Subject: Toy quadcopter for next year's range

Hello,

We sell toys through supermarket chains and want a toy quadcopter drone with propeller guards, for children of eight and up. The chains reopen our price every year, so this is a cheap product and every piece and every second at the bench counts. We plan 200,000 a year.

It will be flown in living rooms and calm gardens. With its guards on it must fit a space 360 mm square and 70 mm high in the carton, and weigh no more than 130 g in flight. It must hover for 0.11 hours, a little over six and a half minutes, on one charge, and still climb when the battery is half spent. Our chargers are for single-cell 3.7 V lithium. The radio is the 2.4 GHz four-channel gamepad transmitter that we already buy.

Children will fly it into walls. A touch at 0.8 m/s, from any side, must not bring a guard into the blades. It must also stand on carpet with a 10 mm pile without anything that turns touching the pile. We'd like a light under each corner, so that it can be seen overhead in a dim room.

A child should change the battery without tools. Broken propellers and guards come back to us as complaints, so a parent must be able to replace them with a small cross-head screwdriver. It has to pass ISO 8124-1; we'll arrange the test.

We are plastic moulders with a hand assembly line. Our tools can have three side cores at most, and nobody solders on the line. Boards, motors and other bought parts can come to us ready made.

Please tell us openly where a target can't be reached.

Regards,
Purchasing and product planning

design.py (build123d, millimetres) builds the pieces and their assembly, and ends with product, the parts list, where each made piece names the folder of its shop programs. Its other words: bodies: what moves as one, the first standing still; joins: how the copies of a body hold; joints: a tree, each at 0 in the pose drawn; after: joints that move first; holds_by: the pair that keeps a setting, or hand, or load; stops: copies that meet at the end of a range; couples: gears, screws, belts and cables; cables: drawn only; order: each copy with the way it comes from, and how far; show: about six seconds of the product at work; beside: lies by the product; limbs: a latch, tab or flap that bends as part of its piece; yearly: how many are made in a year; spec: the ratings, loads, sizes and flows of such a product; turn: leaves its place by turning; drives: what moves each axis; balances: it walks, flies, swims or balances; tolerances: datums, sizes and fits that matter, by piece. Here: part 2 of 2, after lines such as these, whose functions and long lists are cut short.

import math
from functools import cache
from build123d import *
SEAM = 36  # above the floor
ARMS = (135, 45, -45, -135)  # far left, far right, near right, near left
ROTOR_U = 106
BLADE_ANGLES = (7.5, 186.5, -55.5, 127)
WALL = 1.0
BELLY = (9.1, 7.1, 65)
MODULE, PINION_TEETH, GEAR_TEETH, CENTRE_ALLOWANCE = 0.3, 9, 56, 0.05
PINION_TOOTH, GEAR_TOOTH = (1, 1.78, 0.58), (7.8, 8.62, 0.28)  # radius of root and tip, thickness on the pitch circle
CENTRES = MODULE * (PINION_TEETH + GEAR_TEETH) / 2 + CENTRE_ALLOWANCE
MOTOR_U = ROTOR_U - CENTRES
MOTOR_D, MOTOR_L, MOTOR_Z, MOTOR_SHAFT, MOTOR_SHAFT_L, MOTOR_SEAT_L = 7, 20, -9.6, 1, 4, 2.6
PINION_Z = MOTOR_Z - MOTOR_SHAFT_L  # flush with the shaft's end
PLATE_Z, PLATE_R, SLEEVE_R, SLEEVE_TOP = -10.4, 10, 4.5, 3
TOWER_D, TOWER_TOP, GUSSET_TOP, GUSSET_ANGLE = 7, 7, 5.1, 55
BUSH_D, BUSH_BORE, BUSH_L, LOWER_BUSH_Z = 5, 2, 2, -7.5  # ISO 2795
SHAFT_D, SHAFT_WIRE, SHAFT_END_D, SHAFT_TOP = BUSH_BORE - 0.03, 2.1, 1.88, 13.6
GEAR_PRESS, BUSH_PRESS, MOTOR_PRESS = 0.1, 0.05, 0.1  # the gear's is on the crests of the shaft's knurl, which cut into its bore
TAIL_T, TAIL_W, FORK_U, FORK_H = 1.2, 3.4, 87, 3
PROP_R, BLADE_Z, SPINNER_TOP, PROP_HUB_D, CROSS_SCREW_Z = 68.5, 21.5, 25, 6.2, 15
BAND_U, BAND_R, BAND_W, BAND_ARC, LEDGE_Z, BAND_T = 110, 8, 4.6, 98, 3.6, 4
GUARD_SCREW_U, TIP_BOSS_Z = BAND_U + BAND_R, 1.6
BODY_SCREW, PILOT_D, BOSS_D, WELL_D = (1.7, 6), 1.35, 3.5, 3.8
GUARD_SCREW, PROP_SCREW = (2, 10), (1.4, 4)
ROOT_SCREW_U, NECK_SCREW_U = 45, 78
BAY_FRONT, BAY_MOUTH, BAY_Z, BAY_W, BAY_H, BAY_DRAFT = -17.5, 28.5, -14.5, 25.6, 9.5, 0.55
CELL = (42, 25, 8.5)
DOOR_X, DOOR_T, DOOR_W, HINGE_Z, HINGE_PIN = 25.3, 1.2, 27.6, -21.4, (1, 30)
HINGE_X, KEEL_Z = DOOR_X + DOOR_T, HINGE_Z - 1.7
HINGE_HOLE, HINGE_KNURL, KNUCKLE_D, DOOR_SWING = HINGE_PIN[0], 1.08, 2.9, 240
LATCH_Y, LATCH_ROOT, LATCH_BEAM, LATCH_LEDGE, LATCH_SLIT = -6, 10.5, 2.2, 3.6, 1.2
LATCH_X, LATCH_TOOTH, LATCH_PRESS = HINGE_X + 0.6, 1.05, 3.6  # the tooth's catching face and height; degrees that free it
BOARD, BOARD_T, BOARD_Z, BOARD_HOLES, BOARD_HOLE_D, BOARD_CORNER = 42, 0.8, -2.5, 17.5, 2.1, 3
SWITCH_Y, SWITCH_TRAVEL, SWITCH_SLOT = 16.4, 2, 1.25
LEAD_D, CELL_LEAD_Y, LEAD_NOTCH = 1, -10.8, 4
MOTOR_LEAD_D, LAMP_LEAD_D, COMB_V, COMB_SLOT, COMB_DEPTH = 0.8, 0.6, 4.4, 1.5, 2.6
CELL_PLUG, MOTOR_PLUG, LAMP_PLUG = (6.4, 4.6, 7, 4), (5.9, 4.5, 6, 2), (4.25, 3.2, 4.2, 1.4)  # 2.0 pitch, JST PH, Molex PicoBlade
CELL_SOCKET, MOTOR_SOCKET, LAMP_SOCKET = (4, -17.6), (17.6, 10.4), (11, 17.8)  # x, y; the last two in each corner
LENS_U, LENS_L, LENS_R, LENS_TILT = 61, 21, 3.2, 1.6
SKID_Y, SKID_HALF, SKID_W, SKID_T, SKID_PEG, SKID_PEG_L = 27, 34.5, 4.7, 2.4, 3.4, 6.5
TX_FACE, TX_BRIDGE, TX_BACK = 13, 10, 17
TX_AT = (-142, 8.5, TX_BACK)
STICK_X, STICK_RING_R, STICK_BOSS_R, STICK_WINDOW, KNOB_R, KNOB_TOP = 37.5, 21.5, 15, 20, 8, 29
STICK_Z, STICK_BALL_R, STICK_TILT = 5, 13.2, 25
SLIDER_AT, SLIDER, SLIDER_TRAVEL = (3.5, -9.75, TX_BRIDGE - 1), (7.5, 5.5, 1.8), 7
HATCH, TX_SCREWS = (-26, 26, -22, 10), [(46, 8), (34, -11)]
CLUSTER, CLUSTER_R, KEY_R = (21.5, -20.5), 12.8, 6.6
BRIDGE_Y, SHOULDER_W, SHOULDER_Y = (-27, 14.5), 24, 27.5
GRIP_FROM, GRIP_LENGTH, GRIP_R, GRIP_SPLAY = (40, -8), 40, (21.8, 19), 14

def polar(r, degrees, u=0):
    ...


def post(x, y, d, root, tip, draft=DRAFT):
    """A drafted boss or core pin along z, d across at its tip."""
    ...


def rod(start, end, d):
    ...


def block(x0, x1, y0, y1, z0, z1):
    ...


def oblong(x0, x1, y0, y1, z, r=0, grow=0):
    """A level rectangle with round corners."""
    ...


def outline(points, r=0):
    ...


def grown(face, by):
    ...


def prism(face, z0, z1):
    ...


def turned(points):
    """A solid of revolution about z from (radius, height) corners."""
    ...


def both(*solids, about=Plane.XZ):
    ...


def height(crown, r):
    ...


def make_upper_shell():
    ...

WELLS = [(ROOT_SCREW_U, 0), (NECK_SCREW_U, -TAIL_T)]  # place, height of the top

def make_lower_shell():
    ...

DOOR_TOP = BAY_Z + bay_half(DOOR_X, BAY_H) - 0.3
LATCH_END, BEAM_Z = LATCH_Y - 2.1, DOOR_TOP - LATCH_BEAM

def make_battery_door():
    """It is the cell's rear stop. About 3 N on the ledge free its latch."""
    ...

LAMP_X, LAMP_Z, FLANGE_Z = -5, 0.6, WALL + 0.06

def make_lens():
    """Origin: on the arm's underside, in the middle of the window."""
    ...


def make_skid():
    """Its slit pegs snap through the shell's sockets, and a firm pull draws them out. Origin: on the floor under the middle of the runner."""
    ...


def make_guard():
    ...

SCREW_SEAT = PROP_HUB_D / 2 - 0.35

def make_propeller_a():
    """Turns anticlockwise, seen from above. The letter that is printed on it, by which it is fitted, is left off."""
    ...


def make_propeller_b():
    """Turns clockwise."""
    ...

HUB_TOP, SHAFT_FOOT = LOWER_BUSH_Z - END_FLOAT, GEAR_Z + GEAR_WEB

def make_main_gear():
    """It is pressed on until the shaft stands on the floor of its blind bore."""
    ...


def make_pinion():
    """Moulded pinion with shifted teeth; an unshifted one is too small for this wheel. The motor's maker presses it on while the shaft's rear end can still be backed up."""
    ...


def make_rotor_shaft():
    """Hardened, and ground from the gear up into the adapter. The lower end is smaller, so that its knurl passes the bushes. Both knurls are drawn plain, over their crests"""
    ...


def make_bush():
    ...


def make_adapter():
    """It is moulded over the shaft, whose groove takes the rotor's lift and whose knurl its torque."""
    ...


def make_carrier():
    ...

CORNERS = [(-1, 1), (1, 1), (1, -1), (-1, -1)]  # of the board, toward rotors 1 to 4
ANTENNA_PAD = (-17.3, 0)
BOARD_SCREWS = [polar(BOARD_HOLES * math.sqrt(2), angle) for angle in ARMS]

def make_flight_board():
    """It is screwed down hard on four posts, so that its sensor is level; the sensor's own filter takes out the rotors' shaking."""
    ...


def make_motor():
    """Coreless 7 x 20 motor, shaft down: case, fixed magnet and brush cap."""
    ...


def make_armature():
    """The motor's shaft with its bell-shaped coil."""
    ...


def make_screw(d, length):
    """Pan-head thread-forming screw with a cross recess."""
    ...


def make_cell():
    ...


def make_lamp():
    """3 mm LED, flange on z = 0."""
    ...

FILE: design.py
@cache
def make_hinge_pin():
    """The knurl at its last end bites into the bay's cheek."""
    d, length = HINGE_PIN
    with BuildPart() as pin:
        Cylinder(d / 2 - 0.01, length, align=(Align.CENTER, Align.CENTER, Align.MIN))
        chamfer(pin.edges().filter_by(GeomType.CIRCLE).sort_by(Axis.Z)[-1], 0.15)
        with BuildSketch():
            Polygon(*(polar(d / 2 - 0.06 if k % 2 else HINGE_KNURL / 2, 15 * k) for k in range(24)), align=None)
        extrude(amount=1)
    return pin.part


SWITCH_BODY = (8.6, 3.7, 3.5)


@cache
def make_switch():
    """Slide switch SS12D00, standing on z = 0; its slider runs along x."""
    with BuildPart() as switch:
        Box(*SWITCH_BODY, align=(Align.CENTER, Align.CENTER, Align.MIN))
        add([block(-3, 3, -1.3, 1.3, 1.4, 3.1), block(-1.8, 1.8, -0.8, 0.8, 3, 4)], mode=Mode.SUBTRACT)
    return switch.part


@cache
def make_switch_slider():
    with BuildPart() as slider:
        add([block(-2, 2, -1.25, 1.25, 1.45, 3.05), block(-0.7, 0.7, -0.75, 0.75, 3, SWITCH_BODY[2] + 6)])
    return slider.part


def plug_nose(size, grow=0):
    """What enters a socket, with its key on +y."""
    length, width, high, _ = size
    x, y = length / 2 - 0.5 + grow, width / 2 - 0.5 + grow
    return block(-x, x, -y, y, 1.2, high).fuse(block(-0.5, 0.5, 0, width / 2, high / 2, high)).clean()


@cache
def make_socket(size):
    """It stands on z = 0, mouth up."""
    with BuildPart() as socket:
        Box(*size[:3], align=(Align.CENTER, Align.CENTER, Align.MIN))
        add(plug_nose(size), mode=Mode.SUBTRACT)
    return socket.part


@cache
def make_plug(size):
    length, width, high, grip = size
    with BuildPart() as plug:
        add(plug_nose(size, 0.02))
        with BuildSketch(Plane.XY.offset(high)):
            Rectangle(length - 0.1, width)
        extrude(amount=grip)
    return plug.part


# ---------------------------------------------------------------- the transmitter

def drum(x, y, r, top):
    """A round part of the case, drafted both ways from the seam."""
    side = [(0, -TX_BACK), (r - 0.5, -TX_BACK), (r + 0.4, 0), (r, top), (0, top)]
    body = turned(side)
    rims = body.edges().filter_by(GeomType.CIRCLE).sort_by(Axis.Z)
    body = body.fillet(5, [rims[0]])
    return body.fillet(1, [body.edges().filter_by(GeomType.CIRCLE).sort_by(Axis.Z)[-1]]).translate((x, y, 0))


def grip():
    """A handle that tapers and falls away from the face to a round end."""
    root, end = GRIP_R
    rows = [(GRIP_LENGTH * k / 5, root + (end - root) * k / 5) for k in range(6)]
    rows += [(GRIP_LENGTH + end * math.sin(math.radians(a)), end * math.cos(math.radians(a))) for a in (25, 45, 62, 76, 85)]
    sections = [Wire([Edge.make_ellipse(r, r * 0.65, Plane((0, -s, -2 - s * 0.06), (1, 0, 0), (0, -1, 0)))]) for s, r in rows]
    return Solid.make_loft(sections).rotate(Axis.Z, GRIP_SPLAY).translate((*GRIP_FROM, 0))


def stick_seat():
    """The raised boss round a stick, and its square window over the room for the stick's ball."""
    half, top = STICK_WINDOW / 2, TX_FACE + 3.2
    boss = turned([(0, TX_FACE - 1), (STICK_BOSS_R, TX_FACE - 1), (STICK_BOSS_R, TX_FACE + 0.4), (STICK_BOSS_R - 3, top), (0, top)])
    window = prism(Face(oblong(-half, half, -half, half, 0, 7)), TX_FACE - 3, top + 1).fuse(Pos(0, 0, STICK_Z) * Solid.make_sphere(STICK_BALL_R + 0.04))
    return [shape.translate((STICK_X, 0, 0)) for shape in (boss, window)]


@cache
def make_stick():
    """Ball, stem and knob. Origin: the ball's centre."""
    top, neck = KNOB_TOP - STICK_Z, polar(STICK_BALL_R, 75)
    with BuildPart() as stick:
        with BuildSketch(Plane.XZ):
            with BuildLine():
                Line((0, top), (0, -STICK_BALL_R))
                ThreePointArc((0, -STICK_BALL_R), (STICK_BALL_R, 0), neck)
                Polyline(neck, (3.3, top - 6), (KNOB_R - 1, top - 4.6))
                ThreePointArc((KNOB_R - 1, top - 4.6), (KNOB_R, top - 3.1), (KNOB_R - 1, top - 1.6))
                TangentArc((0, top), (KNOB_R - 1, top - 1.6), tangent=(1, 0))
            make_face()
        revolve(axis=Axis.Z)
    return stick.part


@cache
def make_transmitter_slider():
    length, width, high = SLIDER
    with BuildPart() as slider:
        Box(*SLIDER, align=(Align.CENTER, Align.CENTER, Align.MIN))
        add([rod((x, 0.1 - width / 2, high), (x, width / 2 - 0.1, high), 1.3) for x in (-0.3 * length, 0, 0.3 * length)])
    return slider.part


def transmitter_back():
    """The gap round the cells' hatch, and the wells of its screw and of the case's four, each with its screw's head"""
    gap = prism(Face(oblong(*HATCH, 0, 3, 0.4)), -TX_BACK - 1, 0.8 - TX_BACK).cut(prism(Face(oblong(*HATCH, 0, 3)), -TX_BACK - 2, 0))
    well = post(0, 0, 5, -TX_BACK - 1, 2.5 - TX_BACK, 0).cut(Pos(0, 0, 2.5 - TX_BACK) * Rot(180, 0, 0) * make_screw(*GUARD_SCREW))
    return [gap, *(well.translate(at) for at in ((0, HATCH[3] - 5), *TX_SCREWS, *((-x, y) for x, y in TX_SCREWS)))]


def key(face, z):
    """A button that stands 2 proud, and the gap round it."""
    button = prism(face, z - 2, z + 2)
    return button.fillet(0.5, button.edges().group_by(Axis.Z)[-1]), prism(grown(face, 0.3), z - 1, z + 1)


@cache
def make_transmitter():
    arrow = outline([(KEY_R - 4.2, 0), (KEY_R - 1.2, -3.1), (KEY_R + 3.2, -2.9), (KEY_R + 3.2, 2.9), (KEY_R - 1.2, 3.1)], 0.9)
    keys = [key(Pos(*CLUSTER) * Rot(0, 0, a) * arrow, TX_FACE) for a in (0, 90, 180, 270)]
    dimples = [Solid.make_sphere(1).translate(Vector(*CLUSTER, TX_FACE + 2.5) + polar(KEY_R + 0.3, a)) for a in (0, 90, 180, 270)]
    keys.append(key(outline([(4.2, -2.6), (13, 0), (4.2, 2.6)], 0.6), TX_BRIDGE))
    boss, window = stick_seat()
    half = (SLIDER[0] + SLIDER_TRAVEL) / 2
    x0, x1 = STICK_X - SHOULDER_W / 2, STICK_X + SHOULDER_W / 2
    shoulder = Face(Wire([Edge.make_three_point_arc((x0 + 1.5, SHOULDER_Y - 2.5), (STICK_X, SHOULDER_Y), (x1 - 1.5, SHOULDER_Y - 2.5)),
                          *Wire.make_polygon([(x1 - 1.5, SHOULDER_Y - 2.5), (x1 + 1, 12), (x0 - 1, 12), (x0 + 1.5, SHOULDER_Y - 2.5)], close=False).edges()]))
    pair = lambda *solids: both(*solids, about=Plane.YZ)
    with BuildPart() as case:
        add(block(-STICK_X, STICK_X, *BRIDGE_Y, -TX_BACK, TX_BRIDGE))
        fillet(case.edges().filter_by(Axis.X), 2)
        add(pair(drum(STICK_X, 0, STICK_RING_R, TX_FACE)))
        add(pair(drum(*CLUSTER, CLUSTER_R, TX_FACE + 0.2)))
        add(pair(grip()))
        housing = prism(shoulder, -10, 7)
        add(pair(housing.fillet(1, housing.edges()), boss))
        add(pair(window, *(gap for _, gap in keys)), mode=Mode.SUBTRACT)
        add(prism(Face(oblong(-half, half, SLIDER_AT[1] - 3.25, SLIDER_AT[1] + 3.25, 0, 0.4)), SLIDER_AT[2], TX_BRIDGE + 1), mode=Mode.SUBTRACT)
        triggers = [prism(Pos(0, 1.3) * shoulder, z, z + 5.5) & block(x0 + 3.5, x1 - 3.5, 20, 40, -20, 20) for z in (-8, -0.5)]
        add(pair(*(button for button, _ in keys), *triggers))
        add(pair(*dimples), mode=Mode.SUBTRACT)
        add(transmitter_back(), mode=Mode.SUBTRACT)
        with Locations((0, 11, TX_BRIDGE - 0.2)):  # pilot lamp
            Sphere(1.5)
    return case.part


# ---------------------------------------------------------------- places

CRAFT = Pos(0, 0, SEAM)
ARM = [CRAFT * Rot(0, 0, angle) for angle in ARMS]
ROTOR = [arm * Pos(ROTOR_U, 0, 0) for arm in ARM]
MOTOR = [arm * Pos(MOTOR_U, 0, 0) for arm in ARM]
BLADES = [Pos(rotor.position) * Rot(0, 0, angle) for rotor, angle in zip(ROTOR, BLADE_ANGLES)]
LENS = [arm * Pos(LENS_U, 0, -height(BELLY, LENS_U)) * Rot(0, -LENS_TILT, 0) for arm in ARM]
CELL_AT = (BAY_FRONT + 0.2 + CELL[0] / 2, 0, BAY_Z - BAY_H / 2 + CELL[2] / 2)
CELL_PORT = CRAFT * Pos(*CELL_SOCKET, BOARD_Z) * Rot(180, 0, 0)
MOTOR_PORTS = [CRAFT * Pos(sx * MOTOR_SOCKET[0], sy * MOTOR_SOCKET[1], BOARD_Z + BOARD_T) * Rot(0, 0, -90 * sx) for sx, sy in CORNERS]
LAMP_PORTS = [CRAFT * Pos(sx * LAMP_SOCKET[0], sy * LAMP_SOCKET[1], BOARD_Z + BOARD_T) * Rot(0, 0, 90 - 90 * sy) for sx, sy in CORNERS]
TRANSMITTER = Pos(TX_AT) * Rot(0, 0, -90)
STICKS = {"left stick": TRANSMITTER * Pos(-STICK_X, 0, STICK_Z), "right stick": TRANSMITTER * Pos(STICK_X, 0, STICK_Z)}
SWITCH = CRAFT * Pos(0, SWITCH_Y, BOARD_Z) * Rot(180, 0, 0)
UP, DOWN = [0, 0, 1], [0, 0, -1]

if __name__ == "__main__":
    assembly = Compound(children=[
        CRAFT * make_lower_shell(),  # Lower shell-1
        CRAFT * make_upper_shell(),  # Upper shell-1
        *[rotor * make_guard() for rotor in ROTOR],  # Guard
        *[at * make_propeller_a() for at in BLADES[0::2]],  # Propeller A
        *[at * make_propeller_b() for at in BLADES[1::2]],  # Propeller B
        *[rotor * make_carrier() for rotor in ROTOR],  # Carrier
        *[rotor * Pos(0, 0, z) * make_bush() for rotor in ROTOR for z in (LOWER_BUSH_Z, TOWER_TOP - BUSH_L)],  # Bush
        *[rotor * make_rotor_shaft() for rotor in ROTOR],  # Rotor shaft
        *[rotor * Rot(0, 0, 180 / GEAR_TEETH) * make_main_gear() for rotor in ROTOR],  # Main gear
        *[at * make_adapter() for at in BLADES],  # Adapter
        *[motor * Pos(0, 0, PINION_Z) * make_pinion() for motor in MOTOR],  # Pinion
        *[motor * Pos(0, 0, MOTOR_Z) * make_motor() for motor in MOTOR[0::2]],  # Motor A
        *[motor * Pos(0, 0, MOTOR_Z) * make_motor() for motor in MOTOR[1::2]],  # Motor B
        *[motor * Pos(0, 0, MOTOR_Z) * make_armature() for motor in MOTOR[0::2]],  # Motor armature A
        *[motor * Pos(0, 0, MOTOR_Z) * make_armature() for motor in MOTOR[1::2]],  # Motor armature B
        *[at * make_lens() for at in LENS],  # Lens
        *[at * Pos(LAMP_X, 0, LAMP_Z) * Rot(0, 90, 0) * Rot(0, 0, 90) * make_lamp() for at in LENS],  # Arm LED
        CRAFT * Pos(0, 0, BOARD_Z) * make_flight_board(),  # Flight board-1
        *[at * make_socket(MOTOR_PLUG) for at in MOTOR_PORTS],  # Motor socket
        *[at * make_plug(MOTOR_PLUG) for at in MOTOR_PORTS],  # Motor plug
        *[at * make_socket(LAMP_PLUG) for at in LAMP_PORTS],  # Light socket
        *[at * make_plug(LAMP_PLUG) for at in LAMP_PORTS],  # Light plug
        SWITCH * make_switch(),  # Power switch-1
        SWITCH * Pos(SWITCH_TRAVEL / 2, 0, 0) * make_switch_slider(),  # Power switch slider-1
        CRAFT * Pos(CELL_AT) * make_cell(),  # Battery-1
        CELL_PORT * make_socket(CELL_PLUG),  # Battery socket-1
        CELL_PORT * make_plug(CELL_PLUG),  # Battery plug-1
        CRAFT * make_battery_door(),  # Battery door-1
        CRAFT * Pos(HINGE_X, HINGE_PIN[1] / 2, HINGE_Z) * Rot(90, 0, 0) * make_hinge_pin(),  # Hinge pin-1
        *[Pos(0, y, 0) * make_skid() for y in (-SKID_Y, SKID_Y)],  # Skid
        *[arm * Pos(u, 0, top - WALL) * Rot(180, 0, 0) * make_screw(*BODY_SCREW) for arm in ARM for u, top in WELLS],  # Shell screw
        *[CRAFT * Pos(x, y, BOARD_Z + BOARD_T) * make_screw(*BODY_SCREW) for x, y in BOARD_SCREWS],  # Board screw
        *[arm * Pos(GUARD_SCREW_U, 0, LEDGE_Z + BAND_T) * make_screw(*GUARD_SCREW) for arm in ARM],  # Guard screw
        *[at * Pos(0, SCREW_SEAT, CROSS_SCREW_Z) * Rot(-90, 0, 0) * make_screw(*PROP_SCREW) for at in BLADES],  # Propeller screw
        TRANSMITTER * make_transmitter(),  # Radio transmitter-1
        *[at * make_stick() for at in STICKS.values()],  # Transmitter stick
        TRANSMITTER * Pos(SLIDER_AT) * make_transmitter_slider(),  # Transmitter slider-1
    ])


def made(name, material, finish, **more):
    return {name: {"folder": name.lower().replace(" ", "_"), "material": material, "finish": finish, **more}}


def copies(name, *numbers):
    return [f"{name}-{n}" for n in numbers]


def tapping(size):
    return {"bought": "TAPPING {}x{}".format(*size), "finish": "zinc steel"}


def step(put, way, travel):
    return {"put": put if isinstance(put, list) else [put], "from": way, "travel": travel}


def point(place, *at):
    return list((place * Pos(*at)).position)


def way(place, *along):
    return list((place * Pos(*along)).position - place.position)


ORANGE, BLUE, BLACK = "#e08a28 plastic", "#2f9cbc plastic", "#26262a plastic"
FOUR = (1, 2, 3, 4)
HAND = {1: "A-1", 2: "B-1", 3: "A-2", 4: "B-2"}
MOTOR_NAME = {"A": "coreless motor 7x20 3.7 V 6 W CCW, black and white leads", "B": "coreless motor 7x20 3.7 V 6 W CW, red and blue leads"}
TRANSMITTER_NAME = "2.4 GHz four-channel gamepad transmitter"
CONNECTORS = {"Battery": ("two-pin keyed connector, 2.0 pitch, solid pins for 9 A", 0.2, 0.15), "Motor": ("JST PH two-pin keyed connector, 2 A", 0.13, 0.08),
              "Light": ("Molex PicoBlade two-pin keyed connector, 1 A", 0.05, 0.03)}  # name, grams of socket and plug
PORTS = [("Battery", 1), *((kind, n) for kind in ("Motor", "Light") for n in FOUR)]


def drive_unit(n):
    return {"group": f"drive unit {n}", "steps": [
        {"put": [f"Carrier-{n}"]}, step(f"Bush-{2 * n - 1}", DOWN, 20), step(f"Bush-{2 * n}", UP, 6),
        {"group": f"motor {n}", "steps": [{"put": [f"Motor {HAND[n]}", f"Motor armature {HAND[n]}"]}, step(f"Pinion-{n}", DOWN, 6)]},
        step(f"@motor {n}", UP, 25),
        {"group": f"spindle {n}", "steps": [{"put": [f"Rotor shaft-{n}"]}, step(f"Adapter-{n}", UP, 8)]},
        step(f"@spindle {n}", UP, 25), step(f"Main gear-{n}", DOWN, 18)]}


def lead(d, colour, place, route):
    """A wire through points (x, y, z) of that place, each with its heading."""
    return {"d": d, "finish": f"{colour} plastic", "through": [["frame", point(place, *row[:3]), way(place, *row[3:])] for row in route]}


def out_of_plug(arm, port, size, pitch, d, colours):
    """For each of a plug's two leads, nearer the arm's middle first: its way up out of the plug and over toward the arm, and its colour. The first colour is on pin 1."""
    r, tops = 3 * d + 0.1, [(arm.inverse() * port * Pos(x, 0, size[2] + size[3])).position for x in (-pitch / 2, pitch / 2)]
    return [([(*top, 0, 0, 1), (top.X + r, top.Y, top.Z + r, 1, 0, 0)], colour) for top, colour in sorted(zip(tops, colours), key=lambda pin: abs(pin[0].Y))]


def arm_leads(n):
    """Two leads to the motor through the combs on one side of the arm's bosses and the carrier's fork, and two to the light on the other side."""
    arm, side, leads = ARM[n - 1], 1 if n % 2 else -1, []
    sided = lambda route: [(u, side * v, z, du, side * dv, dz) for u, v, z, du, dv, dz in route]
    r, top, low = 3 * MOTOR_LEAD_D + 0.1, MOTOR_Z + MOTOR_L + MOTOR_LEAD_D / 2, MOTOR_LEAD_D / 2 - COMB_DEPTH + 0.6
    for (start, colour), off in zip(out_of_plug(arm, MOTOR_PORTS[n - 1], MOTOR_PLUG, 2, MOTOR_LEAD_D, ("white", "black") if n % 2 else ("red", "blue")), (-0.37, 0.37)):
        route = [(34, COMB_V + 0.6 + 2 * off, 3.5, 1, 0, -0.8), *((u, COMB_V + off, low, 1, 0, 0) for u, _ in WELLS),
                 (FORK_U - 4.8, COMB_V / 2 + 0.4 + off, 0.5, 1, -0.9, 0.25), (FORK_U - 1, off, 0.7, 1, 0, 0), (FORK_U + 1.2, off, 0.7, 1, 0, 0),
                 (FORK_U + 1.2 + r, off, 0.7 + r, 0, 0, 1), (FORK_U + 1.2 + r, off, top - r, 0, 0, 1), (FORK_U + 1.2 + 2 * r, off, top, 1, 0, 0), (MOTOR_U - 2, off, top, 1, 0, 0)]
        leads.append(lead(MOTOR_LEAD_D, colour, arm, start + sided(route)))
    for (start, colour), off in zip(out_of_plug(arm, LAMP_PORTS[n - 1], LAMP_PLUG, 1.25, LAMP_LEAD_D, ("red", "black")), (-0.33, 0.33)):
        route = [(34, -COMB_V - 0.4 - 2 * off, 2, 1, 0, -0.6), (ROOT_SCREW_U, -COMB_V - off, low, 1, 0, 0),
                 (51, -1.8 - 3 * off, -3.8, 1, 0.7, -0.6), (LENS_U + LAMP_X - 1.8, -math.copysign(1.25, off), -6.95, 0.6, 0.3, -1)]
        leads.append(lead(LAMP_LEAD_D, colour, arm, start + sided(route)))
    return leads


def supply_leads():
    """The cell's own leads: out through the door's notch, round the bay's cheek, and up into the plug under the belly."""
    (x, y), end, mouth, leads = CELL_SOCKET, CELL_AT[0] + CELL[0] / 2, BOARD_Z - CELL_PLUG[2] - CELL_PLUG[3], []
    turn, back = (CELL_LEAD_Y - y) / 2, BAY_MOUTH + 0.5
    for k, colour in enumerate(("red", "black")):
        z, pin, r = DOOR_TOP - 1.9 - 1.05 * k, x + 1 - 2 * k, 3.1 * LEAD_D + 1.3 * k
        leads.append(lead(LEAD_D, colour, CRAFT, [(end, CELL_LEAD_Y, z, 1, 0, 0), (back, CELL_LEAD_Y, z, 1, 0, 0), (back + turn, y + turn, z, 0, -1, 0), (back, y, z, -1, 0, 0),
                                                  (pin + r, y, mouth - r, -1, 0, 0), (pin, y, mouth, 0, 0, 1)]))
    return leads


def antenna():
    """A quarter wave of wire, laid in the dome; its far end is free."""
    return lead(0.6, "white", CRAFT, [(*ANTENNA_PAD, BOARD_Z + BOARD_T, 0, 0, 1), (-15, 0, 10, 0.7, 0, 1), (4, 0, 13.5, 1, 0, 0)])


product = {
    "name": "Toy quadcopter drone with propeller guards",
    "yearly": 200000,
    "balances": True,
    "beside": ["Radio transmitter-1", *copies("Transmitter stick", 1, 2), "Transmitter slider-1"],
    "pieces": {
        **made("Upper shell", "ABS", ORANGE), **made("Lower shell", "ABS", BLUE), **made("Battery door", "ABS", BLUE),
        **made("Guard", "PP", "white plastic"), **made("Skid", "PP", BLACK), **made("Lens", "PC", "clear"),
        **made("Propeller A", "PP", BLACK), **made("Propeller B", "PP", BLACK),
        **made("Carrier", "acetal (POM)", "#6f9fb0 plastic"), **made("Main gear", "acetal (POM)", "white plastic"), **made("Adapter", "acetal (POM)", BLACK),
        **made("Rotor shaft", "stainless steel 420", "stainless steel"), **made("Flight board", "FR4", "green plastic"),
        "Pinion": {"bought": f"motor pinion, 9 teeth, module 0.3, profile shift +0.5, {2 * PINION_TOOTH[1]} over the tips, for a 1 mm shaft",
                   "material": "acetal (POM)", "finish": "white plastic", "grams": 0.03},
        "Bush": {"bought": "sintered bronze bush ISO 2795 2x5x2, sized and oil-filled", "material": "sintered bronze", "finish": "bronze", "grams": 0.22},
        **{f"Motor {h}": {"bought": name, "material": "steel", "finish": "nickel", "grams": 2.9} for h, name in MOTOR_NAME.items()},
        **{f"Motor armature {h}": {"bought": name, "material": "copper", "finish": "copper", "grams": 0.5} for h, name in MOTOR_NAME.items()},
        "Arm LED": {"bought": "LED 3", "finish": "clear"},
        "Power switch": {"bought": "slide switch SS12D00G6 0.5 A", "material": "steel", "finish": "nickel", "grams": 0.25},
        "Power switch slider": {"bought": "slide switch SS12D00G6 0.5 A", "material": "acetal (POM)", "finish": BLACK, "grams": 0.05},
        "Battery": {"bought": "lithium polymer battery 852542, 3.7 V 0.5 Ah 25C, with protection circuit", "finish": "aluminium", "grams": 14},
        **{f"{kind} {half}": {"bought": f"{name}, {half}", "material": "PA6", "finish": "white plastic", "grams": grams}
           for kind, (name, *masses) in CONNECTORS.items() for half, grams in zip(("socket", "plug"), masses)},
        "Radio transmitter": {"bought": TRANSMITTER_NAME, "material": "ABS", "finish": "#2c2f38 plastic", "grams": 81},
        "Transmitter stick": {"bought": TRANSMITTER_NAME, "material": "ABS", "finish": "black plastic", "grams": 1.9},
        "Transmitter slider": {"bought": TRANSMITTER_NAME, "material": "ABS", "finish": "black plastic", "grams": 0.2},
        "Hinge pin": {"bought": "knurled hinge pin {} x {}".format(*HINGE_PIN), "material": "steel", "finish": "nickel", "grams": 0.18},
        "Shell screw": tapping(BODY_SCREW), "Board screw": tapping(BODY_SCREW), "Guard screw": tapping(GUARD_SCREW), "Propeller screw": tapping(PROP_SCREW),
    },
    "bodies": {
        "frame": ["Lower shell-1"],
        **{f"rotor {n}": [f"Propeller {HAND[n]}", f"Adapter-{n}", f"Rotor shaft-{n}", f"Main gear-{n}", f"Propeller screw-{n}"] for n in FOUR},
        **{f"armature {n}": [f"Motor armature {HAND[n]}", f"Pinion-{n}"] for n in FOUR},
        "door": ["Battery door-1"], "slider": ["Power switch slider-1"],
        **{name: [f"Transmitter stick-{n}"] for n, name in enumerate(STICKS, 1)}, "transmitter slider": ["Transmitter slider-1"],
    },
    "joins": [
        *[[f"Lens-{n}", "Lower shell-1", "glue"] for n in FOUR], *[[f"Arm LED-{n}", f"Lens-{n}", "glue"] for n in FOUR],
        *[[f"Bush-{2 * n - k}", f"Carrier-{n}", "press"] for n in FOUR for k in (0, 1)],
        *[[f"Motor {HAND[n]}", f"Carrier-{n}", "press"] for n in FOUR], *[[f"Pinion-{n}", f"Motor armature {HAND[n]}", "press"] for n in FOUR],
        *[[f"{piece}-{n}", f"Rotor shaft-{n}", how] for piece, how in (("Main gear", "press"), ("Adapter", "overmould")) for n in FOUR],
        *[[skid, "Lower shell-1", "snap"] for skid in copies("Skid", 1, 2)], ["Hinge pin-1", "Lower shell-1", "press"],
        ["Power switch-1", "Flight board-1", "solder"], *[[f"{kind} socket-{n}", "Flight board-1", "solder"] for kind, n in PORTS],
        *[[f"{kind} plug-{n}", f"{kind} socket-{n}", "press"] for kind, n in PORTS],  # each plug holds by its contacts, and pulls out by hand
    ],
    "joints": [
        *[{"name": f"rotor {n}", "type": "hinge", "on": "frame", "moves": f"rotor {n}", "at": point(ROTOR[n - 1], 0, 0, 0), "axis": UP} for n in FOUR],
        *[{"name": f"motor {n}", "type": "hinge", "on": "frame", "moves": f"armature {n}", "at": point(MOTOR[n - 1], 0, 0, 0), "axis": UP} for n in FOUR],
        {"name": "door", "type": "hinge", "on": "frame", "moves": "door", "at": point(CRAFT, HINGE_X, 0, HINGE_Z), "axis": [0, 1, 0], "range": [0, DOOR_SWING],
         "after": {"latch": LATCH_PRESS}, "holds_by": ["Battery door-1", "Lower shell-1"]},
        {"name": "power", "type": "slide", "on": "frame", "moves": "slider", "at": point(SWITCH, 0, 0, 2), "axis": [-1, 0, 0], "range": [0, SWITCH_TRAVEL],  # off at 0
         "holds_by": ["Power switch slider-1", "Power switch-1"]},
        *[{"name": name, "type": "ball", "on": "frame", "moves": name, "at": point(at, 0, 0, 0), "axis": UP, "holds_by": [f"Transmitter stick-{n}", "Radio transmitter-1"],
           "range": [-STICK_TILT, STICK_TILT]} for n, (name, at) in enumerate(STICKS.items(), 1)],
        {"name": "transmitter power", "type": "slide", "on": "frame", "moves": "transmitter slider", "at": point(TRANSMITTER, *SLIDER_AT), "axis": way(TRANSMITTER, -1, 0, 0),
         "range": [0, SLIDER_TRAVEL], "holds_by": ["Transmitter slider-1", "Radio transmitter-1"]},
    ],
    "limbs": [{"name": "latch", "of": "Battery door-1", "box": [[DOOR_X - 1, LATCH_END - 0.3, BEAM_Z - 0.2], [HINGE_X + LATCH_LEDGE + 0.2, LATCH_ROOT - LATCH_SLIT / 2, DOOR_TOP + 2]],
               "at": point(CRAFT, HINGE_X, LATCH_ROOT, DOOR_TOP - LATCH_BEAM / 2), "axis": [1, 0, 0], "range": [0, LATCH_PRESS]}],
    "stops": [{"joint": "door", "at": DOOR_SWING, "between": ["latch", "Lower shell-1"]}],  # it swings free until its ledge lies on the keels
    "couples": [{"follows": f"motor {n}", "drive": f"rotor {n}", "ratio": -GEAR_TEETH / PINION_TEETH, "between": [f"Pinion-{n}", f"Main gear-{n}"]} for n in FOUR],
    # A rotor lifts 28 g at 4,900 rpm and 3 mN m, which is a hover, and 44 g at 6,200 rpm and 4.8 mN m.
    # That peak takes a full cell. With 0.11 ohm in cell and plug, and motors of 0.55 ohm and 0.62 mN m/A, a half-spent cell gives 5,700 rpm and 37 g.
    "drives": [{"joint": f"rotor {n}", "by": [f"Motor {HAND[n]}", f"Motor armature {HAND[n]}"], "rated": 0.0035, "peak": 0.005, "speed": 37200} for n in FOUR],
    # Cell, 3.7 V, 3.5 A in hover and 7 A at peak: its own 24 AWG leads and plug to socket J1 under the flight board, which spreads it on inner planes.
    # Motors 1 to 4, 1.75 A each at peak: MOSFETs Q1 to Q4 with a diode and a 100 nF suppressor each, sockets J2 to J5, two 28 AWG leads in each arm.
    # A blocked motor draws about 5 A. Its 20 milliohm shunt tells U1, which stops all four when one takes over 2.5 A for 0.3 s, until the throttle is shut.
    # Arm lights, 12 mA each: MOSFET Q5 and a resistor each, sockets J6 to J9, two 32 AWG leads in each arm.
    # Pin 1 of every socket is plus. It takes the white lead of a motor A, the red one of a motor B, and the red one from a light's anode.
    # Logic, 3.0 V, 40 mA: power switch and regulator U4, for controller U1, radio U2 with its wire antenna, and inertial sensor U3.
    # The switch carries only the logic's current. Switched off, pull-downs keep all MOSFETs off; with the link lost, the firmware does.
    # The cell's own circuit cuts off a short or a deep discharge, and it is charged outside the craft. There are no brakes and no encoders.
    "cables": [*(wire for n in FOUR for wire in arm_leads(n)), *supply_leads(), antenna()],
    "order": [
        {"put": ["Lower shell-1"]},
        *[{"group": f"light {n}", "steps": [{"put": [f"Lens-{n}"]}, step(f"Arm LED-{n}", UP, 6)]} for n in FOUR], *[step(f"@light {n}", UP, 20) for n in FOUR],
        *[s for n in FOUR for s in (drive_unit(n), step(f"@drive unit {n}", UP, 35))],
        {"group": "board", "steps": [{"put": ["Flight board-1"]}, step(copies("Motor socket", *FOUR), UP, 5), step(copies("Light socket", *FOUR), UP, 5),
                                     step(["Power switch-1", "Power switch slider-1"], DOWN, 5), step("Battery socket-1", DOWN, 5)]},
        step("@board", UP, 20), step(copies("Board screw", *FOUR), UP, 10),
        step(copies("Motor plug", *FOUR), UP, 8), step(copies("Light plug", *FOUR), UP, 6),  # then their leads are pressed into the combs
        step("Upper shell-1", UP, 25), step(copies("Shell screw", *range(1, 9)), DOWN, 30),
        step("Battery-1", [1, 0, 0], 60),
        {"put": ["Battery door-1"], "turn": {"at": point(CRAFT, HINGE_X, 0, HINGE_Z), "axis": [0, 1, 0], "angle": 60}, "from": [1, 0, 0], "travel": 15},
        step("Hinge pin-1", [0, 1, 0], 32), step("Battery plug-1", DOWN, 8), step(copies("Skid", 1, 2), DOWN, 10),
        step(copies("Guard", *FOUR), UP, 25), step(copies("Guard screw", *FOUR), UP, 15),
        *[s for n in FOUR for s in (step(f"Propeller {HAND[n]}", UP, 15), step(f"Propeller screw-{n}", way(BLADES[n - 1], 0, 1, 0), 8))],
        step(["Radio transmitter-1", *copies("Transmitter stick", 1, 2), "Transmitter slider-1"], [-1, 0, 0], 60),
    ],
    "show": [{"move": {"power": SWITCH_TRAVEL, "transmitter power": SLIDER_TRAVEL}, "seconds": 0.5}, {"light": True, "seconds": 0.5},
             *[{"move": {"left stick.tilt": throttle, **{f"rotor {n}": turns * (360 if n % 2 else -360) for n in FOUR}}, "seconds": 1.8, "steady": True}
               for throttle, turns in ((5, 1), (12, 4), (20, 9))]],
    # One half of the carrier's mould forms both the lower bush's seat and the motor's. The press seats and the gear's knurl have bands of their own, in which they stay tight.
    "tolerances": {
        "Carrier": {"datums": [[0, PLATE_R - 0.5, PLATE_Z], [0, 0, LOWER_BUSH_Z + 1]],
                    "features": [{"at": [-CENTRES, 0, MOTOR_Z + 1], "d": MOTOR_D - MOTOR_PRESS, "size": "JS11", "position": 0.14},
                                 *({"at": [0, 0, z + 1], "d": BUSH_D - BUSH_PRESS, "size": "JS11"} for z in (LOWER_BUSH_Z, TOWER_TOP - BUSH_L))]},
        "Main gear": {"features": [{"at": [0, 0, SHAFT_FOOT + 2], "d": SHAFT_END_D - GEAR_PRESS, "size": [-0.035, 0.035]}]},
        "Rotor shaft": {"features": [{"at": [0, 0, SHAFT_FOOT + 2], "d": SHAFT_END_D, "size": [-0.025, 0.025]}]},
    },
    # The mass is an estimate of the craft in flight, without its transmitter; the watts are those of a hover.
    "spec": {"grams": 103, "volts": 3.7, "watts": 13, "run_hours": 0.11},
}
